**Background**

Glaziers, façade contractors and hire firms set heavy panes of glass, stone and steel where a crane can't reach or costs too much. We are a specialist maker selling through dealers. We need a walk-behind, battery-driven vacuum lifting machine that one person can drive, carry a pane with and set it in its frame. We expect to build 150 a year.

**Goals**

- Carry 600 kg close in and 300 kg at full reach.
- Hold the pane's face 0.8 m ahead of the front wheels with 600 kg, and 1.6 m ahead with 300 kg.
- Move the pane's centre between 0.9 m and 3.5 m above the floor, end to end within 90 s.
- Take a pane lying flat on trestles and bring it upright, turn it without limit in its own plane, and face it to either side.
- Adjust it sideways by at least 60 mm each way with the wheels standing still.
- Travel at 3.5 km/h or more.

**Constraints**

- An upright pane is held with a factor of at least 2 against sliding (EN 13155). It stays held, with a warning, if one pump, hose or cup fails or the power is cut.
- The machine refuses a load that could tip it.
- It passes a 1,400 mm site opening without a pane and weighs no more than 1,900 kg.
- The supply is 24 V, with 2 kW rated for lifting, recharged within 10 h from a 230 V socket.
- It works outdoors in rain and dust. Dealers must be able to replace wearing parts with hand tools.
- Works cost: 20,000 euros.
- Our shop cuts, folds, rolls, saws, welds, turns, mills, bores and paints. Suppliers offer castings, forgings, extrusions, mouldings, gears, heat treatment, plating, hydraulics and electrics.

The designer's answer:

**What the pane asks of the machine**

The worst moments come from the pane hanging far ahead of the wheels. I put the boom's pivot 1,615 mm behind the front axle and let the gripping face stand 2,754 mm ahead of the pivot with the boom in. The pane then hangs 1.14 m ahead of the axle: 600 × 9.81 × 1.14 = 6.7 kN m. With 900 mm more reach, 300 kg gives 300 × 9.81 × 2.04 = 6.0 kN m. The two ratings ask nearly the same of the chassis, so one stroke of 900 mm serves both.

**Boom or upright mast**

A forklift-style mast gives height, but to put a pane 1.6 m ahead of the wheels it would still need a second, horizontal telescope on its carriage. A pivoting boom with one telescoping stage gives height and reach together. It turns on a Ø40 pin 1,275 mm up and swings from 17° below level to 60° above. Fully out at 60°, the pane's centre is at 1,275 + 2,933 sin 60° + 69 cos 60° + 54 = 3.9 m. At the bottom, with the boom in, it is at 0.8 m.

**Weight where it counts**

Eight steel slabs, 80 mm thick, hang behind the rear wall over the drive wheel. Their 560 kg sit about 1.64 m behind the front axle: 9.0 kN m. Iron castings would need a pattern and be bulkier for the same mass; flame-cut plate needs only a cutting file. The same two rods run through the slabs on both sides.

Pressure sensors on both sides of the lift ram's piston, read against the boom's angle, tell the load. The limit trips at 1.15 times the rating. I estimate that as no more than 0.54 of the tipping load, still to be tested.

**Oil for force, hands for the rest**

The pane alone loads the lift with 600 × 9.81 × 2.754 = 16.2 kN m. On a 405 mm lever that is 40 kN, before the boom's own weight. Three electric screw actuators of that class would strain the cost aim, so one 2 kW pump feeds four rams.

The lift ram has an 80 mm bore. At 160 bar it pushes 80 kN, which gives 32.5 kN m with the boom near level. The rated load should need at most about 120 bar over the whole swing. The pump's 5 l/min moves the lift through its 510 mm in 31 s and the telescope through 900 mm in 34 s. Load-holding valves on lift, telescope and tilt keep the boom up if a hose bursts.

Steering, sideways facing and the stabiliser legs are worked by hand. They are used seldom or need little force, and this saves cost.

**The sliding boom**

A 100 × 150 × 8 tube slides inside a welded box on acetal pads. Fully out, the pads' centres are 320 mm apart. The pane, head and tube bend the inner tube at the mouth by an estimated 11 kN m; over a section modulus of 140 cm³ that is 79 N/mm² in S355. The couple puts 11 / 0.32 = 34 kN on a tail pad. That is why the box's top and bottom are 12 mm and its sides 8 mm.

Mouth pads are bolted from outside over chosen shims, so a dealer can take up their wear. The tail pads are shimmed before the tubes go together.

**Three movements at the head, one at the axle**

A ram, a rocker and a curved link tilt the head from 90° below the boom to 40° above it. A ram straight onto the head would keep less than half its lever at the ends of 130°, since cos 65° is 0.42; the link keeps at least 93 of its 144 mm.

Next comes an upright hinge, turned by hand and locked at 0° and ±90° by a Ø20 ball lock pin. The pin may be drawn only with the pane upright, or the frame would swing by its own weight. So a catch must keep it in at any other angle, and a switch must bar travel, lift and tilt while it is out. Both are missed so far: how the catch follows the pane's angle, and how the switch's wires pass the cable chain, have to be worked out.

A bought worm slewing drive turns the frame without end, and a two-passage rotary union carries the vacuum through its middle. Its rated 620 N m holds 600 kg up to 620 / 5,886 = 105 mm off centre.

A sideways slide at the head would add weight where it tips the machine most. Instead a short ram pushes the chassis 75 mm each way along its front axle. The rear wheel stays where it stands, so the machine swings about it by 75 / 1,790 = 2.4°, and the pane turns with it.

**A grip that survives a failure**

Eight Ø280 cups would give 3,400 N each at 0.6 bar. With friction of 0.5 on dry glass, 8 × 3,400 × 0.5 / 5,886 = 2.3, but four of them alone would hold with only 1.16. On sites each circuit alone must reach 2, which takes cups of 2 × 5,886 / (4 × 0.5) = 5,886 N. So the eight cups are Ø380 and give 6,200 N each; they add 14 kg at the head. Four still larger cups could hold as much, but losing one circuit would leave two. I split the eight into two circuits, set like a chessboard, each with its own pump, tank and check valve. Each pump has its own fuse and switch, so neither key switch nor stop button can drop the pane. A 9 V cell sounds the alarm if the supply fails.

**Through the opening and over the floor**

One bought drive wheel under the tiller both drives and steers. Its 140 N m at 150 mm radius give 933 N; 2,250 kg rolling at 2.5 % needs 552 N.

The front axle is Ø60 in 42CrMo4. If it carried all 22 kN and stood 75 mm off centre, the far wheels would put 9.1 kN 335 mm from the middle of the bush: 3.0 kN m, or 143 N/mm². A pane held out to that side adds 600 × 9.81 × 0.38 / 0.83 = 2.7 kN, which makes it 186 N/mm². At the Ø40 shoulder, 67 mm inside the wheels' middle, the same 11.8 kN give 126 N/mm² before the notch of the 1.2 mm fillet. Fatigue there and at the cross bolt's hole has to be worked out.

Fixed outriggers would not pass the opening. Four hinged legs fold along the body and swing out to feet up to 1.29 m from the centreline.

**Lines that follow the boom**

Hoses and cables loop round the boom's pivot, run through a cable chain beside the boom and hang free at the wrist. Oil hoses bend no tighter than 75 mm; steel pipe takes the tight turns.

**Plate, tube and bar at 150 a year**

No casting or moulding of our own pays for its tooling at this number. Chassis, boom, wrist and frame are laser-cut S355 plate and sawn tube, welded. Cut edges are broken by 0.3 mm so that paint holds. Pin holes that must line up are bored after welding, because weld heat moves them. Pins are 42CrMo4, hardened, ground and chromed. All but those of the legs and the tiller turn in replaceable bushes. The arched cover is rolled aluminium.

**Building and servicing it**

The chassis is welded, bored, painted and bushed. Steering, axle, counterweights and legs follow, then batteries, pump and valves from above. The boom is built on the bench and hoisted on, then the linkage, head and cups. The covers close last. Cover, bonnet and box lids come off with screws.

**Check against the brief**

- Payload, 600 and 300 kg: met by ram force, about 120 of 160 bar at the lift and 138 at the tilt, and by the inner tube's static stress, 79 of 355 N/mm². The boom's welds and fatigue have to be worked out; stability to be tested.
- Face ahead of the front wheels: met with the boom level, 0.93 and 1.83 m.
- Height: met, 0.8 to 3.9 m up to 300 kg and to 3.5 m at 600 kg. With the boom in, 600 kg would reach only 3.1 m. At 60° 0.45 m of stroke closes the gap: 3.12 + 0.45 × sin 60° = 3.51 m. The pane is then 1.9 m ahead of the pivot, against 2.75 m at level, and by estimate bends the inner tube no more than 300 kg does fully out. A second switch on the boom shows the end of that stroke. The board allows it only from 54° up, and holds the boom there until it is run in again; to be tested under load.
- Time: about 80 s for lift, telescope and 77° of tilt one after the other, to be tested under load.
- Flat to upright: met for a pane lying up to 0.62 m above the floor (1,275 + 69 − 721 mm, boom level); higher trestles are out of reach. With the boom in, a pane at that height that reaches back more than about 0.9 m from its centre meets the cover, and a lower one has less room. Trestle height and pane sizes are still to be asked of the buyer: higher trestles need a tilt beyond 90° below the boom, longer panes more reach at 600 kg.
- Endless turning: met, within the off-centre limit above.
- Facing either side: met with the boom level for a pane that reaches back up to 0.55 m from its centre, or 1.45 m with the boom out. A longer one must be lifted clear of the wheels and body.
- Sideways: met, 75 mm each way at the axle and more at the pane, which also turns by up to 2.4°. At 60 mm it turns 60 / 2,929 = 1.2°, or 20 mm per metre of width. Whether the window frames leave room for that is an open question to the buyer; if not, the rear must shift too.
- Speed: 4.0 km/h by the drive's rating, to be tested.
- Sliding factor: met on dry glass, 8 × 6,200 × 0.5 / 5,886 = 4.2. Missed on wet glass if friction falls below 2 × 5,886 / 49,600 = 0.24 with both circuits, or below 0.47 with one alone; wet friction is to be measured, and may ask for stronger cups still.
- One circuit lost: not shown yet. 4 × 6,200 × 0.5 / 5,886 = 2.1 on dry glass rests on an assumed friction, which has to be measured; below 0.47 the cups must be stronger. Wet glass or rough ground may use up the small margin over 2; to be tested.
- Power cut: tanks and check valves keep the vacuum, and the alarm sounds; the holding time is to be tested.
- Overload: the limit is provided against tipping forward; to be tested. Missed sideways: it doesn't sense whether the legs are out. Each leg needs a switch that shows it out and its foot down; otherwise the board must keep to a load and a boom angle worked out for the wheels alone, since the legs guard against tipping sideways, which the ram's pressure doesn't show. How a foot shows that it bears, and where the wires run on a leg that swings, have to be worked out. The model that follows has neither these switches nor the lock pin's catch and switch yet; they hold up its release.
- Width: met, 1,191 mm at worst, with the frame turned on end.
- Mass: about 1,650 kg estimated; to be weighed.
- 24 V and 2 kW: met. Recharge: 120 Ah / 18 A = 6.7 h plus the final stage, to be tested.
- Rain and dust: gaskets, seals and paint are provided; to be tested.
- Hand-tool service: met for mouth pads, pins and cups. Tail pads need the inner tube drawn out. Bushes would need a press, so each dealer gets a screw puller with a collet for every bore, which draws them out and in by hand; it isn't in the model yet.
- Cost: not costed; parts, hours and suppliers' prices must be added up against the 20,000 euros before release. Hand movements, bought drives, one shared pump and untooled plate serve it.

Other weak spots: a short pane on the inner four cups should stay near 300 kg, working time per charge is not worked out, and steering effort at the grip is estimated at under 200 N. A plate on each inner arm, beside the cup's valve, states the 300 kg, since no wire reaches the turning frame to tell the board which cups are off.

design.py (build123d, millimetres) builds the pieces and their assembly, and ends with product, the parts list, where each made piece names the folder of its shop programs. Its other words: bodies: what moves as one, the first standing still; joins: how the copies of a body hold; joints: a tree, each at 0 in the pose drawn; stops: copies that meet at the end of a range; loops: pins that close a linkage; couples: gears, screws, belts and cables; rolls: how it runs on the floor; cables: drawn only; order: each copy with the way it comes from, and how far; show: about six seconds of the product at work; along: threaded on before the wire is fixed; carries: the load of its use; yearly: how many are made in a year; spec: the ratings, loads, sizes and flows of such a product; drives: what moves each axis; tools: tool points with their payload; unit: two parts of one bought reducer or screw. Part 1 of 6:

FILE: design.py
"""Walk-behind vacuum glazing robot: 600 kg, eight cups, 24 V electro-hydraulic."""

import math
from collections import namedtuple

from build123d import *


def sin(angle):
    return math.sin(math.radians(angle))


def cos(angle):
    return math.cos(math.radians(angle))


def tan(angle):
    return math.tan(math.radians(angle))


def polar(r, angle, centre=(0, 0)):
    return centre[0] + r * cos(angle), centre[1] + r * sin(angle)


def circle_of(r, count, first=0):
    return [polar(r, first + 360 * k / count) for k in range(count)]


def grid(xs, ys, centre=(0, 0)):
    return [(centre[0] + x, centre[1] + y) for x in xs for y in ys]


def both(size):
    return -size, size


SIDES = (-1, 1)  # the right side first, then the left

# ---- Chassis: x forward from the rear wheel, z up from the floor
BODY_HALF, BODY_REAR, BODY_FRONT = 400, 395, 1500
SIDE_T, FLOOR_T, WALL_T = 6, 8, 8
BODY_IN = BODY_HALF - SIDE_T
FLOOR_Z = 150
FLOOR_TOP = FLOOR_Z + FLOOR_T
SILL_TOP = 203
DECK_Z, DECK_UNDER, DECK_T, DECK_REAR = 550, 352, 10, -100
LEAN, WALL_AT_DECK = 11, 398  # rear wall and mast lean back together


def wall_x(z):
    return WALL_AT_DECK + (DECK_Z - z) * tan(LEAN)


WALL_H, WALL_SHOULDER, WALL_CROWN = 603, 558, 335
WALL_SLOT, WALL_SLOT_AT = (110, 56), (145, 552)
FRONT_H, FRONT_SHOULDER = 357, 312
FRONT_HOSE_HOLE, FRONT_HOSE_AT, INLET_AT, EARTH_AT = 50, (122, 150), (250, 270), (340, 270)
BULKHEAD_X, BULKHEAD_H = 730, 290
ISOLATOR_AT = (290, 450)  # in the rear wall
BEAM_IN, BEAM_REAR_H, RIB_X, RIB_H = 158.5, 80, 1246, 82  # beams behind the nose plates, ribs behind the hinge plates
BRACE_TOP, BRACE_HOLE = 600, 70  # braces ahead of the mast plates
DRAIN_D, DRAINS = 12, [(690, 0), (1300, 0), *grid((690, 1215, 1275), both(330))]
SPINE_HALF, SPINE_T = 80, 15
SPINE_IN = SPINE_HALF - SPINE_T
SPINE_PLUG_D, SPINE_PLUG_AT = 15, (342, 180)  # for a plug weld to the mast
MAST_T, MAST_DEPTH, MAST_TOP = 10, 180, 1350
MAST_IN = SPINE_IN - MAST_T
MAST_REAR_STRIP, MAST_FRONT_STRIP = (42, 1150), (590, 580)  # start up the slope, length
PIVOT = (185, 1275)
LIFT_FOOT, LUG_T, LUG_IN = (610, 303), 15, 21
NOSE_HALF, NOSE_T, NOSE_FRONT, NOSE_LOW, NOSE_TOP, NOSE_TIP = 170, 15, 1900, 130, 385, 345
NOSE_IN = NOSE_HALF - NOSE_T

# ---- Covers
ARCH, ARCH_R, ARCH_FROM, ARCH_SPAN = (630, -920), 1617, -8.75, 41  # centre, the skirt's lower edge, angles from upright
RIM_T, RIM_SKIRT, RIM_RISE, RIM_SHOULDER, RIM_WIDE = 3, 30, 73, 68, 88
RIM_SECTION = [(0, 0), (RIM_SKIRT + 2, 0), (RIM_RISE, RIM_SHOULDER - 2), (RIM_RISE, RIM_WIDE), (RIM_RISE - RIM_T, RIM_WIDE), (RIM_RISE - RIM_T, RIM_SHOULDER - 1), (RIM_SKIRT, RIM_T), (0, RIM_T)]
RIM_HOLE, RIM_SCREW_UP, RIM_SCREW_ANGLES = 7.5, 13, [ARCH_SPAN / 2 + a for a in (-19.25, -7.75, 7.75, 19.25)]
COVER_T, COVER_HALF = 2, BODY_HALF + RIM_T - RIM_SHOULDER
COVER_R = ARCH_R + RIM_RISE
COVER_SLOT_W, COVER_SLOT_L = 120, 350  # for the lift ram
COVER_TAPS = [polar(ARCH_R + RIM_SCREW_UP, 90 - ARCH_FROM - a, ARCH) for a in RIM_SCREW_ANGLES]
BONNET_AT, BONNET_SLOPE, BONNET_L, BONNET_HEM, BONNET_T = (1504, 515), 20, 428, 350, 2
BONNET_TAPS = [(1560, 368), (1780, 368)]

# ---- Counterweights
SLAB_T, SLABS, SLAB_REAR, SLAB_LOW = 80, 4, -110, 207
SLAB_GAP, INNER_SLAB_GAP = 2, 10  # to the rear wall; the inner slabs clear the fillet weld of the spine
TIE_D, TIE_HOLE, TIE_WAY = 30, 30.25, 31  # drilled in the slabs, cut in the spine
# Plate to EN 10029 class A makes the stack 791 to 817: the rod is shorter than the thinnest, and each screw keeps 15 of thread in the thickest
TIE_L, TIE_SCREW_L, TIE_TAP_DEPTH = 2 * BODY_HALF - 14, 55, 50
TIES = [(-62, 450), (215, 450)]

# ---- Pins, each with a head at one end and a cap screwed to the other; here and elsewhere, screws that stay in get thread locker
PIN_PLAY, PIN_FLOAT, PIN_HEAD_H, PIN_HEAD_OVER, PIN_TAP_DEPTH = 0.06, 0.5, 5, 12, 22
PIN_SHIM_T, PIN_SHIM_OVER = 1, 10  # DIN 988; the boom's nose and the swing fork vary by 1.2 each way with their plate, so shims of 0 to 2.2 are chosen to leave the pin's float
Pin = namedtuple("Pin", "d span thread flat shim", defaults=[True, 0])
PIN_FLAT_OVER, KEEPER, KEEPER_GAP = 1, (30, 10, 6), 0.3  # a flat on the head lies against a welded keeper, so that the pin turns only in bushes
BIG_CAP, SMALL_CAP = (52, 9, 10), (34, 7, 8)  # diameter, thickness, screw
CLEAR = {3: 3.4, 4: 4.5, 5: 5.5, 6: 6.6, 8: 9, 10: 11, 12: 13.5}  # ISO 273 clearance holes
SUNK = 2.24  # ISO 10642 head, times the thread
BUSH_WALL, BUSH_L, BUSH_FLANGE, BOSS_SHORT = 2, 26, 2, 5  # flanged wrapped bushes, ISO 3547
EYE_BUSH = {35: (39, 35, 40), 25: (28, 25, 30)}  # in the rams' eyes, by the pin: outside, bore, length; ISO 3547

# ---- Steering and tiller
KINGPIN_X, DRIVE_R, DRIVE_W, DRIVE_CROWN = 10, 150, 100, 90
Bearing = namedtuple("Bearing", "bore outside wide cone cup rollers angle lean apex reach")  # then the raceway's and the rollers' angles, their apex, and from there to a roller
STEER_BEARING = Bearing(50, 90, 21.75, 20, 17, 20, 15.996, 14.12, -127.99, 143.474)  # ISO 355 taper roller bearing 30210
WHEEL_BEARING = Bearing(40, 80, 19.75, 18, 16, 17, 13.856, 11.992, -131.026, 144.387)  # ISO 355 taper roller bearing 30208
SEAT_PRESS, BEARING_SUNK = 0.04, 12  # P7; from a housing's mouth to the back of the inner ring
STEER_SEAL, WHEEL_SEAL = (70, 90, 10), (60, 80, 8)  # DIN 3760 shaft seals
STEER_PLATE_Z, STEER_PLATE_T, STEER_PLATE_D = 318, 20, 190
STEER_SCREWS, DECK_NOTCH = circle_of(75, 4, 45), 25  # steering brings each screw under a notch in the deck
STEER_STOP_R, POST_D, STEER_STOP_L, STEER_TAB = 72, 16, 32, 12
STEER_TUBE_Z, STEER_TUBE_L, STEER_TUBE_D, STEER_TUBE_BORE = 342, 216, 110, 80
LOWER_BEARING_Z, UPPER_BEARING_Z = STEER_TUBE_Z + BEARING_SUNK, STEER_TUBE_Z + STEER_TUBE_L - BEARING_SUNK
KINGPIN_BORE, KINGPIN_MOUTH, KINGPIN_PILOT, KINGPIN_FILLET, KINGPIN_TOP = 22, 4, 60, 1.2, 636
SEAL_RING = (STEER_SEAL[0], STEER_BEARING.bore + 0.1, 14)
KINGPIN_NUT_Z, KINGPIN_NUT = UPPER_BEARING_Z + SEAL_RING[2], (70, STEER_BEARING.bore, 11)  # DIN 981 KM10, M50 x 1.5; it lies free between deck and yoke
YOKE_Z, YOKE_HUB_D, YOKE_BORE, YOKE_HUB_L, YOKE_T = 574, 62, 40, 54, 12
YOKE_TOP = YOKE_Z + YOKE_HUB_L
CIRCLIP_T, CIRCLIP_GROOVE = 1.75, (37.5, 2)  # DIN 471 40
KEY_W, KEY_H, KEY_L, KEY_DEEP, KEY_Z = 12, 8, 40, 5, YOKE_Z + YOKE_HUB_L / 2  # DIN 6885
TILLER_HINGE, TILLER_KINK, TILLER_DROP = (5, 700), 16, 65
TILLER_LEAN = 20  # parked, its head clears the raised boom's heel by a finger at every steering angle
TILLER_TUBE, TILLER_WALL, TILLER_TAIL, TILLER_LOWER, TILLER_BEND, TILLER_UPPER = 40, 3, 30, 360, 120, 220
TILLER_SCREW_DOWN, TILLER_ENTRY = (20, 50), 130
POST_UP, POST_OFF = 55, (TILLER_TUBE + POST_D) / 2
YOKE_POSTS = [polar(way * POST_OFF, angle, polar(POST_UP, angle + 90, TILLER_HINGE)) for way, angle in ((1, TILLER_LEAN), (-1, TILLER_LEAN + TILLER_DROP))]
SPRING_FOOT, SPRING_UP = (-70, 640), 310
SPRING_TOP = polar(SPRING_UP, 90 + TILLER_LEAN, TILLER_HINGE)
STUD_BASE, STUD_PIN, STUD_EYE, STUD_GROOVE = 26, 8, 10, 6  # groove for a DIN 6799 clip
HEAD_LEAN = 14
SWITCH_D, SWITCH_PITCH, SWITCH_L, SWITCH_GAP = 12, 1, 50, 3  # IEC 60947-5-2 inductive switch M12
TILLER_SWITCH_AT = polar(48, 90 + TILLER_LEAN + TILLER_DROP / 2, TILLER_HINGE)  # it sees the tube except in the first and last 10 degrees

# ---- Front axle
AXLE = (1800, 205)
TYRE_R, TYRE_W, TYRE_YS, RIM_R = 205, 100, (364, 470), 102  # 4.00-8 solid tyres
DISC_T, DISC_OFFSET = 6, 17
WHEEL_BOLTS = circle_of(70, 6, 30)
AXLE_D, AXLE_SHOULDER, AXLE_END, AXLE_FILLET = 60, 350, 470, 1.2
HUB_D, HUB_FLANGE_D, HUB_FLANGE_T, HUB_BORE = 100, 170, 15, 70
HUB_START, HUB_END = AXLE_SHOULDER - BEARING_SUNK, 498
HUB_FACE = TYRE_YS[0] + DISC_OFFSET
DRUM_D, DRUM_L = 165, TYRE_YS[1] - TYRE_YS[0] - DISC_T
HUB_CAP_L = 28
END_PLAY, BEARING_SHIM = 0.05, (50, 40, 0.5)  # DIN 988; shims of 0.5 to 1.2 are chosen to leave this play
HOUSING_D, HOUSING_L, HOUSING_OUT, AXLE_BUSH = 90, 45, 180, (60, 65, 40)
SHIFT, SHIFT_AT, SHIFT_ARM_Y, SHIFT_ARM_T, SHIFT_ARM_HALF = 75, (1670, 215), 258, 50, 55
SHIFT_SCREWS, SHIFT_BOLT_HOLE = grid(both(38), both(38), SHIFT_AT), 12.1

# ---- Stabilisers
TUBE, TUBE_WALL, TUBE_R = 60, 4, 8
LEG_Z, LEG_END, LEG_TAIL, FOOT_X = 194, 617, 25, 645
LEG_PINS, LEG_SWINGS = [(1330, 440), (1425, 518)], (60, 100)  # inner, outer
LEG_KNOB_R, LEG_SLOT, HINGE_PLATE_T, HINGE_GAP = 48, 12, 12, 62
KNOB_COLLAR, KNOB_COLLAR_H, LEG_DETENT = 20, 15, 20.4  # the collar of a knob is screwed down into a round end of its slot
SLEEVE_D, KNOB_NUT_D = 32, 20
FOOT_Z, FOOT_D, FOOT_THREAD, FOOT_L = 85, 75, 16, 272
HANDLE_D, HANDLE_T = 74, 10
TUBE_CAP, TUBE_CAP_T = 56, 3

# ---- Boom: u along it from the pivot, w square to it
BOOM_DIP = 6
BOOM_IN, BOOM_T, BOOM_LOW, BOOM_TOP, BOOM_MOUTH = 70, 8, 56, 258, 1440
BOOM_OUT = BOOM_IN + BOOM_T
FLANGE_T, BOOM_SEAM = 12, 10  # top and bottom bear the pads; the sides stop short, and the open corners are filled with weld
HEEL_REAR, HEEL_CHAMFER, HEEL_LOW, HEEL_R, HEEL_BEND = -136, 74, 115, 97, 20
BOOM_FLOOR_FROM = 100
DOUBLER_D, DOUBLER_HOLE, DOUBLER_HOLES = 122, 9, grid(both(38), [0])
LIFT_EYE, LIFT_BOSS_D, LIFT_BOSS_T = (414, -43), 84, 20
HIGH_SWITCH_AT = (560, 111)  # it sees the tube over the first 455 of the stroke, which 600 kg may use with the boom high
BOOM_SWITCH_AT = (300, 111)  # on the left side; over the first 200 of the stroke it sees the inner tube's flat, between its corner and the tail pad
CLIP_BOSS_D, CLIP_BOSSES = 30, [(BOOM_OUT, (1075, 85)), (BOOM_OUT + BOOM_T, (1365, 62)), (BOOM_OUT, (300, 85))]
TELE_REAR, TELE_FRONT, TOP_LUG_T, FLAG_REACH, FLAG_T = (412, 385), (1600, 295), 10, 72, 8
COLLAR_FROM, COLLAR_LOW = 1235, 42
INNER_W, INNER_H, INNER_WALL, INNER_R, INNER_FROM, INNER_TO = 100, 150, 8, 16, 100, 1650
INNER_MID = (BOOM_LOW + BOOM_TOP) / 2
TELE_STROKE = 900
Pad = namedtuple("Pad", "long wide thick")
PAD_PLAY, PAD_LEAD, SHIM_T = 0.3, 2, 1  # the shims are chosen to leave this play, and changed as the pads wear
FLAT_GAP, SIDE_GAP = (BOOM_TOP - BOOM_LOW - INNER_H) / 2 - FLANGE_T, BOOM_IN - INNER_W / 2
FLAT_PAD, SIDE_PAD = Pad(100, 66, FLAT_GAP - SHIM_T - PAD_PLAY), Pad(100, 100, SIDE_GAP - SHIM_T - PAD_PLAY)  # at the mouth
FLAT_TAIL_PAD, SIDE_TAIL_PAD = Pad(140, 66, FLAT_PAD.thick), Pad(140, 66, SIDE_PAD.thick)
TAIL_PAD_U, MOUTH_PAD_U = 170, BOOM_MOUTH - FLAT_PAD.long / 2  # a mouth pad is pushed in until it is flush
PAD_WEAR = 3.5  # a tail pad's screw heads lie this far under its face
TAIL_SINK = SUNK * 8 + 2 * PAD_WEAR
TAIL_HOLES = [(-40, 0), (40, 0)]
INSERT_D, INSERT_L, INSERT_FLANGE, INSERT_SINK = 12, 9, (15, 1.5), 16  # a bolt draws its insert against the shim, and the flange keeps the pad
FLAT_PAD_TAPS, SIDE_PAD_TAPS = grid(both(32), both(21)), grid(both(32), both(34))
TRAY_FROM, TRAY_L, TRAY_LOW, TRAY_W, TRAY_H, TRAY_T = 285, 915, 104, 100, 66, 2
TRAY_SCREWS, TRAY_ACCESS = [45 + 206 * k for k in range(5)], 9
TRAY_SCREW_UP = 16  # the screws' tips end flush inside the boom, below the track of the tail pad
CHAIN_Y, CHAIN_W, CHAIN_H, CHAIN_PITCH, CHAIN_LINKS = 136, 72, 44, 45, 39
CHAIN_START, CHAIN_LOOP, CHAIN_BEND, CHAIN_FALL = 1080, 11.5, 20, 11.5  # fixed end, links before the loop, bend at a link, slope of the upper run
CHAIN_FOOT = CHAIN_H / 2 + 0.5
CHAIN_LOW = TRAY_LOW + TRAY_T + CHAIN_FOOT
CHAIN_TAPS = grid([CHAIN_PITCH / 2], both(14))  # from each end
SHELF_T, SHELF_ROOT, SHELF_DROP, SHELF_SCREWS = 4, (50, 130), 45, [(68, -26), (112, -26)]

# ---- Boom nose and tilt linkage
CHEEK_T = 12
CHEEK_OUT = INNER_W / 2 + CHEEK_T
TILT_REAR, ROCKER_FOOT, ROCKER_TOP, WRIST = (1040, 450), (1782, 119), (1660, 420), (2033, 69)
LEVER_T, LEVER_IN = 12, 37
LEVER_OUT = LEVER_IN + LEVER_T
BOSS_D, MAST_BOSS_D = 55, 65
LINK_T, LINK_W, LINK_BOW, LINK_WEB_T, LINK_WEB_GAP = 15, 66, 62, 6, (14, 9)

# ---- Wrist: a along the head's axis from the tilt pin, b square to it
HEAD_UP = 26  # from the boom
CRANK, HEAD_AXIS, SWING_A = (50, 135), 54, 340
FORK_T, FORK_GAP, FORK_FROM, FORK_HALF = 20, 84, 110, 65
TONGUE_T, TONGUE_R, LOCK_R, LOCK_D, LOCK_HOLE = 15, 85, 62, 20, 20.25  # the lock pin passes both forks and both tongues
SWING_ROOM, SWING_END = 2, 92  # a tongue locked square stands clear of the cheek, which stops it a little further on
HUB_A, HUB_PLATE_T, HUB_PLATE_D, HOSE_WAY = 478, 12, 236, 44
SWIVEL_D, SWIVEL_FLATS, SWIVEL_PLAY, SWIVEL_SCREWS = 36, 30, 2, circle_of(35, 4, 45)  # the rotary union's shaft floats 1 each way in the hub plate, which only keeps its flats from turning
SWIVEL_SEAT, HUB_BOLT_R, RING_BOLT_R = 40, 96, 90  # its body is centred in a reamed seat of the centre plate
HUB_BOLTS = [polar(HUB_BOLT_R, side * a) for side in SIDES for a in (45, 75, 105, 135)]
DOWEL_D, DOWEL_L, HUB_DOWELS, RING_DOWELS = 8, 20, circle_of(HUB_BOLT_R, 2), circle_of(RING_BOLT_R, 2)  # ISO 2338; they centre both plates on the slewing drive
SLEW_D, SLEW_T, SLEW_RATIO, WORM_AT, WORM_R = 340, 90, 62, (-132.5, 42), 22
RING_R, RING_BOLTS = 110, circle_of(RING_BOLT_R, 8, 22.5)
CRANK_AT = polar(CRANK[1], HEAD_UP + 90, polar(CRANK[0], HEAD_UP, WRIST))
ROCKER_L, LINK_L = math.dist(ROCKER_FOOT, ROCKER_TOP), math.dist(ROCKER_TOP, CRANK_AT)
LINK_R = LINK_L ** 2 / (8 * LINK_BOW) + LINK_BOW / 2
LINK_CENTRE, LINK_HALF_ANGLE = (LINK_L / 2, LINK_BOW - LINK_R), math.degrees(math.asin(LINK_L / 2 / LINK_R))
LINK_WEB_R, LINK_WEB_ANGLE = LINK_R + LINK_W / 2 - LINK_WEB_T / 2, 2 * LINK_HALF_ANGLE - sum(LINK_WEB_GAP)

# ---- Cup frame: x along the rails, y up, z toward the pane
FRAME_ROLL = 3.5
CENTRE_T, CENTRE_HALF = 10, 245
RAIL_Y, RAIL_HALF, RUNG_XS = 170, 560, (225, 480)
ARM_XS, ARM_HALF, CUP_Y = (225, 675), 507, 372
INNER_ARM_L = ARM_HALF - RAIL_Y - TUBE / 2
SPIGOT, SPIGOT_L, SPIGOT_BOLT_X, SPIGOT_STEP, SPIGOT_HOLES = 50, 330, 535, 60, 3
SPIGOT_WALL, SPIGOT_R = 8, 12  # thick, for its threads
SPIGOT_UP = (TUBE - SPIGOT) / 2 - TUBE_WALL  # its bolt draws it against the rail's upper wall
CUP_D, CUP_BACK, CUP_DEPTH, CUP_PORT, CUP_BOLT_HOLE = 380, 85, 58, 70, 8.2
STEM_D, STEM_PLAY, STEM_THREAD, STEM_THREAD_L, STEM_FLOAT, STEM_SLOT = 20, 0.2, 16, 29, 6, 8.4
STEM_SHOULDER, STEM_RELIEF_D, STEM_RELIEF_L, STEM_RELIEF_R = 82, 13, 3, 1  # the pane bends the stem at its thread relief, which is rounded
WASHER_T, THIN_NUT_H = 3, 8  # a cup is turned until its valve points inward, and locked by the nut
CUP_BOSS = WASHER_T + THIN_NUT_H
CUP_SPRING_D, CUP_SPRING_WIRE, CUP_SPRING_FREE = 28, 3, 31
LIMIT_PLATE, LIMIT_PLATE_Y = (40, 90, 1), 290  # on the back of each inner arm
MANIFOLD_Y, MANIFOLD_SIZE, MANIFOLD_SCREWS, RUNG_HOLE = 120, (110, 36, 25), grid(both(32), [0]), 24

# ---- Boxes on the mast; in a box x runs forward, y up or down and z outward, from the middle of its back
BOX_AT, BOX_W, BOX_H, BOX_D, BOX_T, BOX_LIP = (257.5, 911), 265, 292, 202, 2, 24
BOX_MOUNTS = grid((-57, 23), both(80))
BOX_SILL, BOX_TAB = 10, 14  # the frame is narrow above and below, with a tab for a screw
GASKET_T, GASKET_GAP, GASKET_HOLE = 1.5, 1, 10.5  # the rivet nuts' heads set the gap, and the foam is squeezed by a third
LID_Z, LID_HALF = BOX_D + GASKET_GAP, BOX_H / 2 - 0.5
LID_SCREWS, RIVNUT_HOLE = grid(both(BOX_W / 2 - 10), (-130, 0, 130)) + grid([0], both(BOX_H / 2 - BOX_SILL)), 7
BOX_CLAMP_AT, BOX_CABLE_AT, BOX_CABLE_HOLE, LANE_PITCH = (-51, 98), (20, 145), 80, 14
STOP_AT, PANEL_HOLE = (42, 105), 22.3  # IEC 60947-5-1 panel hole
GAUGE_HOLE, GAUGE_EARS, GAUGE_FLANGE_T = 64, circle_of(37.5, 3, 90), 3  # EN 837 size 63 with front flange
GAUGES_AT, KEY_AT, ALARM_AT = [(-15, 65), (75, 65)], (-15, 155), (75, 155)
AERIAL_AT, AERIAL_HOLE, AERIAL_H, AERIAL_STUD = (-75, 115), 12.3, 150, (12, 1, 16)  # on the left box; its stud's diameter, pitch and length
PLATE_SIZE, PLATES_AT = (108, 60, 1), [(-70, 72), (74, 72)]
PANEL_SIZE = (212, 240, 6)
BOARD_AT, BOARD_SIZE, BOARD_HOLES, BOARD_UP = (0, -15), (200, 110, 1.6), grid((-95, 0, 95), both(50)), 5
CELL_AT, CELL_EARS = (50, 9.5), [(-7.34, -11.18), (6.15, 11.18), (19.63, -11.18)]  # MPD BA9VPC holder of the alarm's 9 V cell
SUPPLY_PEG_D, SUPPLY_PEG = 1.8, (-78.3, 37.8)  # the polarising peg of the supply's Mega-Fit header
RECEIVER_AT, DRIVER_AT, CONTACTOR_AT = (-54, -112), (54, -112), (78, 82)
MODULE_EARS, CONTACTOR_EARS, FUSE_EARS = grid(both(44), [0]), grid([0], both(31)), grid([0], both(52))
SMALL_FUSE_AT, SMALL_FUSE_EARS = (-17, 104), grid(both(34), [0])
CONTROLLER_AT, CONTROLLER_EARS = (0, 0), grid(both(80), both(52))

# ---- Units in the body
BATTERY, BATTERY_AT = (410, 175, 215), (965, 280)
BATTERY_BASE, CORNER_LEG, CORNER_W, CORNER_T, CORNER_GAP = (BATTERY[0] - 4, BATTERY[1] - 4), 40, 12, 15, 2
CLAMP_BAR, CLAMP_RODS = (30, 218, 8), grid([0], both(99))
PACK_AT, PACK_FEET, PACK_AXIS = (1075, 0), grid(both(22), both(80)), 100
VALVES_AT, VALVE_FEET = (1400, 0), grid(both(35), both(140))
PUMP_AT, PUMP_FEET = (1375, 300), grid(both(55), both(52))
TANK_AT, TANK_FEET, TANK_H = (610, 235), grid([0], both(98)), 330
CHARGER_AT, CHARGER_EARS = (0, 270), grid(both(125), both(40))
FUSE_BOX_AT, FUSE_BOX_EARS = (-95, 255), grid(both(84), [0])
UNIT_FOOT, SMALL_FOOT = 4, 3
VACUUM_UNIT_AT, VACUUM_UNIT_TAPS, CLIP_AT = (658, 480), grid(both(40), [0]), (558, 602)
FLOOR_M8 = [(x, side * y) for side in SIDES for x, y in grid([0], [y for _, y in CLAMP_RODS], BATTERY_AT) + grid([0], [y for _, y in TANK_FEET], TANK_AT)]
FLOOR_M8 += [(at[0] + x, at[1] + y) for at, feet in ((PACK_AT, PACK_FEET), (VALVES_AT, VALVE_FEET)) for x, y in feet]
FLOOR_M6 = [(PUMP_AT[0] + x, side * PUMP_AT[1] + y) for side in SIDES for x, y in PUMP_FEET]

# ---- Pins and rams
PIVOT_PIN = Pin(40, 2 * (BOOM_OUT + BOOM_T), 10)
LIFT_PIN = Pin(35, 2 * BOOM_OUT, 10)
FOOT_PIN = Pin(35, 2 * (LUG_IN + LUG_T), 10)
WRIST_PIN = Pin(35, 2 * CHEEK_OUT, 10, shim=PIN_SHIM_T)
LINK_PIN = Pin(35, 2 * LEVER_OUT, 10)
TELE_REAR_PIN = Pin(25, 2 * (BOOM_OUT + TOP_LUG_T), 8, flat=False)
TELE_FRONT_PIN = Pin(25, 2 * CHEEK_OUT, 8, shim=PIN_SHIM_T)
HINGE_PIN = Pin(20, HINGE_GAP + 2 * HINGE_PLATE_T, 8, flat=False)
Ram = namedtuple("Ram", "bore rod tube stroke closed pin eye base_wide rod_wide neck block nose", defaults=[90, 7])
LIFT_RAM = Ram(80, 45, 95, 530, 802, 35, 70, 40, 2 * (BOOM_IN - LIFT_BOSS_T) - 2, 52, 230)  # the board ends the lift 9 short of each end of its stroke; an eye fills its fork, so that the pin is not bent
TELE_RAM = Ram(63, 35, 75, 910, 1186, 25, 46, 2 * BOOM_OUT - 2, 98, 40)
TILT_RAM = Ram(80, 40, 92, 355, 580, 35, 60, 98, 40, 40, nose=15)  # its stroke ends the tilt both ways, clear of the telescope ram
SHIFT_RAM = Ram(50, 30, 60, 2 * SHIFT, 0, 0, 100, 0, 0, 0)  # flange mounted
MAST_BOSS = (MAST_BOSS_D, PIVOT_PIN.d + 2 * BUSH_WALL, 2 * BOOM_IN - BOSS_SHORT)  # outside, bore, length
LEVER_BOSS = (BOSS_D, WRIST_PIN.d + 2 * BUSH_WALL, INNER_W - BOSS_SHORT)
SWING_BOSS = (BOSS_D, WRIST_PIN.d + 2 * BUSH_WALL, FORK_GAP - BOSS_SHORT)
AXLE_HOUSING = (HOUSING_D, AXLE_BUSH[1], HOUSING_L)
SLEEVE = (SLEEVE_D, HINGE_PIN.d + 0.1, HINGE_GAP - 0.5)
WELD_GAP = 0.3  # round a boss in its cut hole
LEAD_IN = 1
EDGE_BREAK = 0.3  # brushed or ground by hand on cut plates and tubes that are too large or flimsy for the tumbler, before welding and coating


# ================================================================ Drawing aids
def lobe(centre, r):
    return centre[0], centre[1], r, "lobe"


def outline(*corners):
    """A face through corners, anticlockwise: (x, y) is sharp, (x, y, r) is rounded, and a lobe is an ear about its centre."""
    runs = []
    for a, b in zip(corners, corners[1:] + corners[:1]):
        ra, rb = (c[2] if len(c) == 4 else 0 for c in (a, b))
        span = Vector(b[:2]) - Vector(a[:2])
        way = span.normalized().rotate(Axis.Z, math.degrees(math.asin((ra - rb) / span.length)))
        out = Vector(way.Y, -way.X)
        runs.append([Vector(a[:2]) + out * ra, Vector(b[:2]) + out * rb, way])
    for corner, before, after in zip(corners, runs[-1:] + runs, runs):
        if len(corner) == 3:
            back = corner[2] * tan(before[2].get_angle(after[2]) / 2)
            before[1], after[0] = before[1] - before[2] * back, after[0] + after[2] * back
    edges = []
    for corner, before, after in zip(corners, runs[-1:] + runs, runs):
        if len(corner) > 2:
            edges.append(Edge.make_tangent_arc(before[1], before[2], after[0]))
        edges.append(Edge.make_line(after[0], after[1]))
    face = Face(Wire(edges))
    return face if face.normal_at().Z > 0 else -face


def strip(path, thick, radius):
    """The edge view of bent sheet: path is its right-hand face, radius the inside of each bend."""
    ways = [(Vector(b) - Vector(a)).normalized() for a, b in zip(path, path[1:])]
    right, left = [], []
    for point, before, after in zip(path, ways[:1] + ways, ways + ways[-1:]):
        mean, turn = (before + after).normalized(), before.cross(after).Z
        far = Vector(point) + Vector(-mean.Y, mean.X) * (thick / mean.dot(after))
        radii = [(), ()] if abs(turn) < 1e-9 else [(radius + thick,), (radius,)][::1 if turn > 0 else -1]
        right.append((*point, *radii[0]))
        left.append((far.X, far.Y, *radii[1]))
    return outline(*right, *left[::-1])


def arc_slot(centre, r, start, span, wide):
    return SlotArc(Edge.make_circle(r, Plane(centre), start, start + span), wide, mode=Mode.PRIVATE).face()


def profile(points):
    """The half section of a round piece, from (radius, z)."""
    return Plane.XZ * outline(*points)


def ring_points(outside, bore, long, edge=LEAD_IN):
    r, b = outside / 2, bore / 2
    return [(b + edge, 0), (r - edge, 0), (r, edge), (r, long - edge), (r - edge, long), (b + edge, long), (b, long - edge), (b, edge)]


def break_edges(plate):
    """Round the outline of a flat plate, on both faces."""
    faces = plate.faces().sort_by(Axis.Z)
    chamfer(faces[0].outer_wire().edges() + faces[-1].outer_wire().edges(), EDGE_BREAK)


def break_ends(tube):
    """Inside and out, at both ends of a tube that is sawn across x."""
    faces = tube.faces().sort_by(Axis.X)
    chamfer(faces[0].edges() + faces[-1].edges(), EDGE_BREAK)


def break_holes(piece, d):
    chamfer([edge for edge in piece.edges().filter_by(GeomType.CIRCLE) if math.isclose(edge.radius, d / 2)], EDGE_BREAK)


def break_bent_edges(sheet, thick):
    """Round the outline of a folded piece that has no holes yet: its square edges, but for those across the sheet."""
    faces = sheet.faces()
    normals = {edge: [face.normal_at(edge @ 0.5) for face in faces if edge in face.edges()] for edge in sheet.edges()}
    chamfer([edge for edge, (a, b) in normals.items() if abs(a.dot(b)) < 0.01 and not math.isclose(edge.length, thick)], EDGE_BREAK)


def holes(d, spots, on=Plane.XY):
    with Locations(on), Locations(*spots):
        Hole(d / 2)


def pegs(d, spots, z0, z1, on=Plane.XY, mode=Mode.ADD):
    with Locations(on), Locations(*[(x, y, (z0 + z1) / 2) for x, y in spots]):
        Cylinder(d / 2, abs(z1 - z0), mode=mode)


def blind(d, spots, z0, z1, on=Plane.XY):
    pegs(d, spots, z0, z1, on, Mode.SUBTRACT)


def sunk_holes(thread, spots, top, across=None):
    with Locations(*[(x, y, top) for x, y in spots]):
        CounterSinkHole(CLEAR[thread] / 2, (across or SUNK * thread) / 2, counter_sink_angle=90)


def oblong(x0, x1, y0, y1, r=0):
    return outline(*[(x, y, r) if r else (x, y) for x, y in ((x0, y0), (x1, y0), (x1, y1), (x0, y1))])


def block(x0, x1, y0, y1, z0, z1, r=0, mode=Mode.ADD):
    extrude(Pos(0, 0, z0) * oblong(x0, x1, y0, y1, r), z1 - z0, mode=mode)


def chain_turns(start=CHAIN_LOOP, fall=CHAIN_FALL):
    """The bend at each pivot of the cable chain, with so many links before the loop."""
    end = start + (180 + fall) / CHAIN_BEND
    return [CHAIN_BEND * max(min(k + 1, end) - max(k, start), 0) for k in range(CHAIN_LINKS)]


def chain_pivots(turns):
    """u, w and heading of each link, and of the moving end."""
    spot, heading, pivots = (CHAIN_START, CHAIN_LOW), 180, []
    for turn in turns + [0]:
        heading -= turn
        pivots.append((*spot, heading))
        spot = polar(CHAIN_PITCH, heading, spot)
    return pivots


def hexagon(flats, z0, z1, on=Plane.XY, mode=Mode.ADD):
    extrude(on * Pos(0, 0, z0) * outline(*circle_of(flats / 2 / cos(30), 6)), z1 - z0, mode=mode)


def square_tube(size, wall=TUBE_WALL, r=TUBE_R, high=None):
    w, h = size / 2, (high or size) / 2
    return Face(oblong(-w, w, -h, h, r).outer_wire(), [oblong(wall - w, w - wall, wall - h, h - wall, r - wall).outer_wire()])


def moved(spots, by):
    return [(x + by[0], y + by[1]) for x, y in spots]


def tapped_points(thread, top, depth, way=-1):
    """The wall of a blind tapped hole in a turned end, from its mouth to the drill's point."""
    pitch = {8: 1.25, 10: 1.5}[thread]
    core, drilled = (thread - pitch) / 2, depth + 3 * pitch
    return [(thread / 2, top), (thread / 2, top + way * depth), (core, top + way * depth), (core, top + way * drilled), (0, top + way * (drilled + core * tan(20)))]


MIDDLE = [(0, 0)]
CHAIN_PIVOTS = chain_pivots(chain_turns())
ACROSS = Plane.XZ  # local z is -y


# ================================================================ Chassis
def make_side_plate():
    with BuildPart() as plate:
        with BuildSketch():
            add(outline((BODY_REAR, FLOOR_Z), (BODY_FRONT, FLOOR_Z, 5), (BODY_FRONT, PIVOT[1]), (wall_x(PIVOT[1]), PIVOT[1]), (wall_x(SILL_TOP), SILL_TOP), (BODY_REAR, SILL_TOP)))
            with Locations(ARCH):
                Circle(ARCH_R + RIM_SKIRT - 0.5, mode=Mode.INTERSECT)
        extrude(amount=SIDE_T)
        holes(6, COVER_TAPS + [CLIP_AT])
        holes(CLEAR[6], moved(VACUUM_UNIT_TAPS, VACUUM_UNIT_AT))
        break_edges(plate)
    return plate.part


def make_floor():
    half = [(310, -SPINE_HALF), (BODY_REAR, -SPINE_HALF), (BODY_REAR, -BODY_IN), (BODY_FRONT, -BODY_IN)]
    with BuildPart() as plate:
        extrude(outline(*half, *[(x, -y) for x, y in half[::-1]]), FLOOR_T)
        holes(8, FLOOR_M8)
        holes(6, FLOOR_M6)
        holes(DRAIN_D, DRAINS)
        break_holes(plate, DRAIN_D)
        break_edges(plate)
    return plate.part


def shouldered(high, shoulder, crown):
    return outline((-BODY_IN, 0), (BODY_IN, 0), (BODY_IN, shoulder), (crown, high), (-crown, high), (-BODY_IN, shoulder))


def make_rear_wall():
    with BuildPart() as plate:
        with BuildSketch():
            add(shouldered(WALL_H, WALL_SHOULDER, WALL_CROWN))
            with Locations(*grid(both(WALL_SLOT_AT[0]), [WALL_SLOT_AT[1]])):
                SlotOverall(*WALL_SLOT, mode=Mode.SUBTRACT)
        extrude(amount=WALL_T)
        holes(PANEL_HOLE, [ISOLATOR_AT])
        break_edges(plate)
    return plate.part


FRONT_TAPS = moved(CHARGER_EARS, CHARGER_AT) + [EARTH_AT]


def make_front_wall():
    with BuildPart() as plate:
        extrude(shouldered(FRONT_H, FRONT_SHOULDER, WALL_CROWN - 10), WALL_T)
        holes(FRONT_HOSE_HOLE, [FRONT_HOSE_AT])
        holes(PANEL_HOLE, [INLET_AT])
        holes(6, FRONT_TAPS)
        break_edges(plate)
    return plate.part


FUSE_BOX_TAPS = moved(FUSE_BOX_EARS, FUSE_BOX_AT)


def make_bulkhead():
    with BuildPart() as plate:
        extrude(oblong(-BODY_IN, BODY_IN, 0, BULKHEAD_H), WALL_T)
        holes(5, FUSE_BOX_TAPS)
        break_edges(plate)
    return plate.part


def make_chassis_beam():
    """Leads the front axle's moment from a nose plate back to the bulkhead."""
    rear, front = BULKHEAD_X + WALL_T, BODY_FRONT - WALL_T
    with BuildPart() as plate:
        extrude(outline((rear, FLOOR_TOP), (front, FLOOR_TOP), (front, NOSE_TOP), (rear, FLOOR_TOP + BEAM_REAR_H)), WALL_T)
        break_edges(plate)
    return plate.part


def make_hinge_rib():
    with BuildPart() as plate:
        extrude(oblong(0, BODY_IN - BEAM_IN - WALL_T, 0, RIB_H), WALL_T)
    return plate.part


def wall_front_x(z):
    return wall_x(z) + WALL_T / cos(LEAN)


def make_mast_brace():
    """Leads the boom's moment from a mast plate to the bulkhead; the lift ram's foot pin passes through its hole."""
    with BuildPart() as plate:
        extrude(outline((wall_front_x(FLOOR_TOP), FLOOR_TOP), (BULKHEAD_X, FLOOR_TOP), (BULKHEAD_X, FLOOR_TOP + BULKHEAD_H), (wall_front_x(BRACE_TOP), BRACE_TOP)), WALL_T)
        holes(BRACE_HOLE, [LIFT_FOOT])
        break_edges(plate)
    return plate.part


def make_sill():
    with BuildPart() as plate:
        extrude(oblong(0, BODY_IN - SPINE_HALF, 0, SILL_TOP - FLOOR_TOP), SIDE_T)
        break_edges(plate)
    return plate.part


def make_ram_lug():
    with BuildPart() as plate:
        extrude(outline((wall_front_x(FLOOR_TOP), FLOOR_TOP), (BULKHEAD_X, FLOOR_TOP), (BULKHEAD_X, 270), lobe(LIFT_FOOT, 42), (wall_front_x(290), 290)), LUG_T)
        holes(FOOT_PIN.d, [LIFT_FOOT])
    return plate.part


def make_spine_plate():
    stop, low = KINGPIN_X - POST_D / 2, DECK_UNDER - STEER_TAB  # the tab that ends the steering
    with BuildPart() as plate:
        extrude(outline((DECK_REAR, DECK_UNDER), (stop - 28, DECK_UNDER), (stop - 28, low), (stop, low), (stop, DECK_UNDER), (150, DECK_UNDER, 20), (220, 290, 30), (220, 205, 30),
                        (310, FLOOR_TOP), (wall_x(FLOOR_TOP), FLOOR_TOP), (WALL_AT_DECK, DECK_Z), (DECK_REAR, DECK_Z)), SPINE_T)
        holes(TIE_WAY, TIES)
        holes(SPINE_PLUG_D, [SPINE_PLUG_AT])
        break_edges(plate)
    return plate.part


def mast_rear_x(z):
    return wall_x(z) - MAST_DEPTH / cos(LEAN)


def make_deck_plate():
    x, y = STEER_SCREWS[0]
    with BuildPart() as plate:
        with BuildSketch():
            add(oblong(DECK_REAR + DECK_T, mast_rear_x(DECK_Z), -SPINE_IN, SPINE_IN))
            with Locations(*grid([KINGPIN_X + x], both(SPINE_IN))):
                SlotCenterToCenter(2 * (SPINE_IN - y), DECK_NOTCH, rotation=90, mode=Mode.SUBTRACT)
        extrude(amount=DECK_T)
        holes(STEER_TUBE_D + WELD_GAP, [(KINGPIN_X, 0)])
        break_edges(plate)
    return plate.part


def make_tail_plate():
    with BuildPart() as plate:
        extrude(oblong(-SPINE_IN, SPINE_IN, DECK_UNDER, DECK_Z), DECK_T)
    return plate.part


def make_mast_plate():
    low, neck = FLOOR_TOP, MAST_TOP - 45
    with BuildPart() as plate:
        extrude(outline((310, low), (wall_x(low), low), (wall_x(neck), neck, 20), (PIVOT[0] + 35, MAST_TOP, 20), (PIVOT[0] - 65, MAST_TOP, 20), (mast_rear_x(neck), neck, 20), (mast_rear_x(low + 25), low + 25)), MAST_T)
        holes(MAST_BOSS_D + WELD_GAP, [PIVOT])
        holes(8, moved(BOX_MOUNTS, BOX_AT))
        break_edges(plate)
    return plate.part


def make_mast_strip(long):
    with BuildPart() as plate:
        extrude(oblong(-MAST_IN, MAST_IN, 0, long), WALL_T)
        break_edges(plate)
    return plate.part


def make_mast_back():
    return make_mast_strip(MAST_REAR_STRIP[1])


def make_mast_front():
    return make_mast_strip(MAST_FRONT_STRIP[1])


def make_boss(size):
    with BuildPart() as boss:
        revolve(profile(ring_points(*size)), Axis.Z)
    return boss.part


def make_mast_boss():
    return make_boss(MAST_BOSS)


def make_axle_housing():
    return make_boss(AXLE_HOUSING)


def make_nose_plate():
    with BuildPart() as plate:
        with BuildSketch():
            add(outline((BODY_FRONT, FLOOR_Z), (BODY_FRONT + 60, NOSE_LOW), (NOSE_FRONT, NOSE_LOW), (NOSE_FRONT, NOSE_TIP), (NOSE_FRONT - 90, NOSE_TOP), (BODY_FRONT, NOSE_TOP)))
            with Locations((SHIFT_AT[0], NOSE_LOW)):  # the shift ram is lifted into this slot
                SlotCenterToCenter(2 * (SHIFT_AT[1] - NOSE_LOW), SHIFT_RAM.rod + 6, rotation=90, mode=Mode.SUBTRACT)
        extrude(amount=NOSE_T)
        holes(HOUSING_D + WELD_GAP, [AXLE])
        holes(CLEAR[10], SHIFT_SCREWS)
        holes(6, BONNET_TAPS)
        break_edges(plate)
    return plate.part


def make_bumper_plate():
    with BuildPart() as plate:
        extrude(oblong(-NOSE_IN, NOSE_IN, NOSE_LOW, NOSE_TIP), WALL_T)
        break_edges(plate)
    return plate.part


def make_hinge_plate():
    """Carries two legs; the round ends of its slots lock them, stowed and swung out."""
    with BuildPart() as plate:
        with BuildSketch():
            add(outline((1240, BODY_HALF), (BODY_FRONT - 5, BODY_HALF), (1475, 450), (1475, 590, 40), (1385, 590, 40), (1268, 490, 30)))
            for pin, swing in zip(LEG_PINS, LEG_SWINGS):
                add(arc_slot(pin, LEG_KNOB_R, 180 - swing, swing, LEG_SLOT), mode=Mode.SUBTRACT)
                with Locations(*[polar(LEG_KNOB_R, 180 - angle, pin) for angle in (0, swing)]):
                    Circle(LEG_DETENT / 2, mode=Mode.SUBTRACT)
        extrude(amount=HINGE_PLATE_T)
        holes(HINGE_PIN.d, LEG_PINS)
    return plate.part


def make_slab(gap, low, *underside):
    with BuildPart() as slab:
        extrude(outline((SLAB_REAR, DECK_UNDER, 4), *underside, (wall_x(low) - gap, low, 4), (WALL_AT_DECK - gap, DECK_Z, 4), (SLAB_REAR, DECK_Z, 4)), SLAB_T)
        holes(TIE_HOLE, TIES)
        break_edges(slab)
    return slab.part


def make_counterweight():
    return make_slab(SLAB_GAP, SLAB_LOW, (75, DECK_UNDER, 10), (125, 295, 30), (290, SLAB_LOW, 10))


def make_inner_counterweight():
    return make_slab(INNER_SLAB_GAP, DECK_UNDER)


def make_tie_rod():
    with BuildPart() as rod:
        revolve(profile([*tapped_points(10, 0, TIE_TAP_DEPTH, 1)[::-1], (TIE_D / 2 - LEAD_IN, 0), (TIE_D / 2, LEAD_IN), (TIE_D / 2, TIE_L - LEAD_IN), (TIE_D / 2 - LEAD_IN, TIE_L), *tapped_points(10, TIE_L, TIE_TAP_DEPTH)]), Axis.Z)
    return rod.part


# ================================================================ Covers
def make_cover_top():
    """Starts at its rear edge and rolls down toward +x."""
    with BuildPart() as sheet:
        with BuildSketch(Plane.YZ):
            Rectangle(2 * COVER_HALF, COVER_T, align=(Align.CENTER, Align.MIN))
        revolve(axis=Axis((0, 0, -COVER_R), (0, 1, 0)), revolution_arc=ARCH_SPAN)
        with BuildSketch(Plane.YZ):
            Rectangle(COVER_SLOT_W, 4 * COVER_T)
        revolve(axis=Axis((0, 0, -COVER_R), (0, 1, 0)), revolution_arc=math.degrees(COVER_SLOT_L / COVER_R), mode=Mode.SUBTRACT)
        chamfer([edge for face in sheet.faces().filter_by(GeomType.CYLINDER) for edge in face.edges()], EDGE_BREAK)
    return sheet.part


RIM_HOLES = [polar(ARCH_R + RIM_SCREW_UP, a - 90, (0, ARCH_R)) for a in RIM_SCREW_ANGLES]


def make_cover_rim():
    """Skirt, shoulder and ledge in one rolled section."""
    with BuildPart() as rim:
        revolve(Plane.YZ * outline(*[(-up, inward) for up, inward in RIM_SECTION[::-1]]), Axis((0, ARCH_R, 0), (0, 0, 1)), ARCH_SPAN)
        holes(RIM_HOLE, RIM_HOLES)
    return rim.part


def on_bonnet(x, z):
    dx, dz = x - BONNET_AT[0], z - BONNET_AT[1]
    return dx * cos(BONNET_SLOPE) - dz * sin(BONNET_SLOPE), dx * sin(BONNET_SLOPE) + dz * cos(BONNET_SLOPE)


BONNET_OUT, BONNET_CORNERS = NOSE_HALF + BONNET_T, [on_bonnet(x, BONNET_HEM) for x in (BONNET_AT[0], NOSE_FRONT - 5)]
BONNET_PATH = [(BONNET_OUT, BONNET_CORNERS[0][1]), (BONNET_OUT, 0), (-BONNET_OUT, 0), (-BONNET_OUT, BONNET_CORNERS[0][1])]


def make_bonnet(dressed=True):
    with BuildPart() as sheet:
        extrude(Plane.YZ * strip(BONNET_PATH, BONNET_T, BONNET_T), BONNET_L)
        extrude(ACROSS * outline((0, 1), (0, -10), *BONNET_CORNERS, (BONNET_L, -10), (BONNET_L, 1)), BONNET_OUT, both=True, mode=Mode.INTERSECT)
        if dressed:
            break_bent_edges(sheet, BONNET_T)
        holes(CLEAR[6], [on_bonnet(*spot) for spot in BONNET_TAPS], ACROSS)
    return sheet.part


# ================================================================ Pins and caps
def pin_long(pin):
    return pin.span + pin.shim + PIN_FLOAT


def pin_points(pin):
    r, head, end = (pin.d - PIN_PLAY) / 2, (pin.d + PIN_HEAD_OVER) / 2, pin_long(pin)
    return [(0, -PIN_HEAD_H), (head - LEAD_IN, -PIN_HEAD_H), (head, LEAD_IN - PIN_HEAD_H), (head, 0), (r, 0), (r, end - LEAD_IN), (r - LEAD_IN, end)]


def pin_flat(pin):
    return pin.d / 2 + PIN_FLAT_OVER


def make_pin(pin):
    with BuildPart() as piece:
        revolve(profile(pin_points(pin) + tapped_points(pin.thread, pin_long(pin), PIN_TAP_DEPTH)), Axis.Z)
        if pin.flat:
            block(*both(pin.d), pin_flat(pin), pin.d, -PIN_HEAD_H, 0, mode=Mode.SUBTRACT)
    return piece.part


def make_pin_shim(pin):
    return make_ring(pin.d + PIN_SHIM_OVER, pin.d, pin.shim)


def make_pin_keeper():
    with BuildPart() as keeper:
        block(*both(KEEPER[0] / 2), 0, KEEPER[1], 0, KEEPER[2], 2)
    return keeper.part


def make_pivot_pin():
    return make_pin(PIVOT_PIN)


def make_lift_pin():
    return make_pin(LIFT_PIN)


def make_ram_foot_pin():
    return make_pin(FOOT_PIN)


def make_wrist_pin():
    return make_pin(WRIST_PIN)


def make_link_pin():
    return make_pin(LINK_PIN)


def make_telescope_rear_pin():
    return make_pin(TELE_REAR_PIN)


def make_telescope_front_pin():
    return make_pin(TELE_FRONT_PIN)


def make_hinge_pin():
    return make_pin(HINGE_PIN)


def make_cap(size):
    d, thick, thread = size
    with BuildPart() as cap:
        pegs(d, MIDDLE, 0, thick)
        chamfer(cap.edges().group_by(Axis.Z)[-1], LEAD_IN)
        sunk_holes(thread, MIDDLE, thick)
    return cap.part


def make_big_cap():
    return make_cap(BIG_CAP)


def make_small_cap():
    return make_cap(SMALL_CAP)

def make_pin_flag():
    with BuildPart() as plate:
        extrude(outline(lobe((0, 0), 23), lobe((0, -FLAG_REACH), 14)), FLAG_T)
        sunk_holes(8, MIDDLE, FLAG_T)
        holes(CLEAR[8], [(0, -FLAG_REACH)])
    return plate.part


# ================================================================ Steering
Housing = namedtuple("Housing", "outside bore seat long low_seat high_seat")  # the last two are the depths of its seats


def make_housing(size):
    """A tube with a seat for a taper roller bearing in each end."""
    seat, edge, bore, long = size.seat / 2, LEAD_IN, size.bore / 2, size.long
    with BuildPart() as tube:
        revolve(profile([*ring_points(size.outside, 0, long)[1:5], (seat + edge, long), (seat, long - edge), (seat, long - size.high_seat), (bore, long - size.high_seat), (bore, size.low_seat), (seat, size.low_seat),
                         (seat, edge), (seat + edge, 0)]), Axis.Z)
    return tube.part


STEERING_TUBE = Housing(STEER_TUBE_D, STEER_TUBE_BORE, STEER_BEARING.outside - SEAT_PRESS, STEER_TUBE_L, *[BEARING_SUNK + STEER_BEARING.wide] * 2)


def make_steering_tube():
    return make_housing(STEERING_TUBE)


def kingpin_points():
    """The outside, from the foot up; z as in the machine. Both cones slide on it (g6), and the nut sets them."""
    collar, land, seat, shaft = STEER_PLATE_Z + STEER_PLATE_T, STEER_SEAL[0] / 2, STEER_BEARING.bore / 2 - 0.01, YOKE_BORE / 2 - 0.02
    return [(KINGPIN_PILOT / 2 - LEAD_IN, STEER_PLATE_Z + 5), (KINGPIN_PILOT / 2, STEER_PLATE_Z + 5 + LEAD_IN), (KINGPIN_PILOT / 2, collar), (land, collar), (land, LOWER_BEARING_Z - LEAD_IN),
            (land - LEAD_IN, LOWER_BEARING_Z), (seat, LOWER_BEARING_Z, KINGPIN_FILLET), (seat, YOKE_Z - LEAD_IN), (seat - LEAD_IN, YOKE_Z), (shaft, YOKE_Z), (shaft, KINGPIN_TOP - LEAD_IN), (shaft - LEAD_IN, KINGPIN_TOP)]


def make_kingpin():
    points = kingpin_points()
    with BuildPart() as shaft:
        revolve(profile(points + [(KINGPIN_BORE / 2 + 2, KINGPIN_TOP), (KINGPIN_BORE / 2, KINGPIN_TOP - 2), (KINGPIN_BORE / 2, points[0][1] + KINGPIN_MOUTH), (KINGPIN_BORE / 2 + KINGPIN_MOUTH, points[0][1])]), Axis.Z)
        revolve(ACROSS * oblong(CIRCLIP_GROOVE[0] / 2, YOKE_BORE, YOKE_TOP, YOKE_TOP + CIRCLIP_GROOVE[1]), Axis.Z, mode=Mode.SUBTRACT)
        with BuildSketch(Plane.YZ.offset(YOKE_BORE / 2 - KEY_DEEP)), Locations((0, KEY_Z)):
            SlotOverall(KEY_L, KEY_W, rotation=90)
        extrude(amount=KEY_H, mode=Mode.SUBTRACT)
    return shaft.part


def make_seal_ring():
    """The nut bears on the upper cone through it, and the seal runs on it."""
    return make_boss(SEAL_RING)


def make_steering_plate():
    with BuildPart() as plate:
        pegs(STEER_PLATE_D, MIDDLE, 0, STEER_PLATE_T)
        holes(KINGPIN_PILOT + WELD_GAP, MIDDLE)
        holes(POST_D + WELD_GAP, [(STEER_STOP_R, 0)])
        sunk_holes(10, STEER_SCREWS, STEER_PLATE_T)
    return plate.part


def make_post(long):
    with BuildPart() as post:
        pegs(POST_D, MIDDLE, 0, long)
    return post.part


def make_steering_stop():
    return make_post(STEER_STOP_L)


def make_tiller_stop():
    return make_post(HINGE_PIN.span)


YOKE_HUB, KEYWAY_TO = (YOKE_HUB_D, YOKE_BORE, YOKE_HUB_L), YOKE_BORE / 2 + KEY_H - KEY_DEEP + 0.3


def make_yoke_hub():
    with BuildPart() as hub:
        revolve(profile(ring_points(*YOKE_HUB, LEAD_IN / 2)), Axis.Z)
        block(0, KEYWAY_TO, -KEY_W / 2, KEY_W / 2, 0, YOKE_HUB_L, mode=Mode.SUBTRACT)
    return hub.part


def make_yoke_cheek():
    with BuildPart() as plate:
        extrude(outline((KINGPIN_X - 35, YOKE_Z + 6, 10), (KINGPIN_X + 35, YOKE_Z + 6, 10), (KINGPIN_X + 45, 700, 40), lobe(YOKE_POSTS[0], 24), lobe(TILLER_SWITCH_AT, 18), lobe(YOKE_POSTS[1], 24),
                        lobe(SPRING_FOOT, 24)), YOKE_T)
        holes(SWITCH_D, [TILLER_SWITCH_AT])
        holes(HINGE_PIN.d, [TILLER_HINGE])
        holes(POST_D + WELD_GAP, YOKE_POSTS + [SPRING_FOOT])
    return plate.part


TILLER_KNEE = polar(TILLER_BEND, 180 - TILLER_KINK, (TILLER_BEND, TILLER_LOWER))
TILLER_TOP = polar(TILLER_UPPER, 90 - TILLER_KINK, TILLER_KNEE)
TILLER_SCREWS = [polar(-down, 90 - TILLER_KINK, TILLER_TOP) for down in TILLER_SCREW_DOWN]


def make_tiller_tube():
    """The hinge is the origin, and the lower length runs up z."""
    section = square_tube(TILLER_TUBE, TILLER_WALL, 2 * TILLER_WALL)
    with BuildPart() as tube:
        extrude(Pos(0, 0, -TILLER_TAIL) * section, TILLER_TAIL + TILLER_LOWER)
        revolve(Pos(0, 0, TILLER_LOWER) * section, Axis((TILLER_BEND, 0, TILLER_LOWER), (0, 1, 0)), TILLER_KINK)
        extrude(Pos(TILLER_KNEE[0], 0, TILLER_KNEE[1]) * Rot(0, TILLER_KINK, 0) * section, TILLER_UPPER)
        holes(SLEEVE_D - 4 + WELD_GAP, MIDDLE, ACROSS)
        blind(CLEAR[6], TILLER_SCREWS, 0, -TILLER_TUBE, ACROSS)
        blind(POST_D, [(0, TILLER_ENTRY)], 0, TILLER_TUBE, Plane.YZ)  # cable entry
    return tube.part


TILLER_SLEEVE = (SLEEVE_D - 4, *SLEEVE[1:])


def make_tiller_sleeve():
    return make_boss(TILLER_SLEEVE)


def stud_points():
    pin, groove = STUD_PIN / 2 - 0.03, STUD_BASE + STUD_EYE + 0.5
    return [(0, 0), (POST_D / 2, 0), (POST_D / 2, STUD_BASE), (pin, STUD_BASE), (pin, groove), (STUD_GROOVE / 2, groove), (STUD_GROOVE / 2, groove + 0.75), (pin, groove + 0.75),
            (pin, groove + 3), (pin - 0.5, groove + 3.5), (0, groove + 3.5)]


def make_spring_stud():
    with BuildPart() as stud:
        revolve(profile(stud_points()), Axis.Z)
    return stud.part


# ================================================================ Front axle
def axle_points():
    """One half of the outside, from the middle out."""
    slide, stub, end = AXLE_D / 2 - 0.03, WHEEL_BEARING.bore / 2 + 0.01, AXLE_END - 0.5
    return [(slide, AXLE_SHOULDER - LEAD_IN), (slide - LEAD_IN, AXLE_SHOULDER), (stub, AXLE_SHOULDER, AXLE_FILLET), (stub, end - LEAD_IN), (stub - LEAD_IN, end)]


SHIFT_BOLT_Y = SHIFT_ARM_Y + SHIFT_ARM_T / 2


def make_axle():
    half = axle_points() + tapped_points(10, axle_points()[-1][1], PIN_TAP_DEPTH)
    with BuildPart() as axle:
        revolve(profile([(r, -z, *rounded) for r, z, *rounded in half[::-1]] + half), Axis.Z)
        holes(SHIFT_BOLT_HOLE, [(0, SHIFT_BOLT_Y)], ACROSS)
    return axle.part


def make_shift_arm():
    """Its long bore takes the ram's moment, and the cross bolt only the thrust."""
    low, high = AXLE[1] - SHIFT_ARM_HALF, AXLE[1] + SHIFT_ARM_HALF
    with BuildPart() as arm:
        extrude(outline(lobe(SHIFT_AT, 28), (AXLE[0] - 30, low, 30), (AXLE[0] + SHIFT_ARM_HALF, low, 35), (AXLE[0] + SHIFT_ARM_HALF, high, 35), (AXLE[0] - 30, high, 30)), SHIFT_ARM_T)
        holes(AXLE_D, [AXLE])
        sunk_holes(12, [SHIFT_AT], SHIFT_ARM_T)
        blind(SHIFT_BOLT_HOLE, [(AXLE[0], SHIFT_ARM_T / 2)], -high, -low, ACROSS)
        break_edges(arm)
    return arm.part
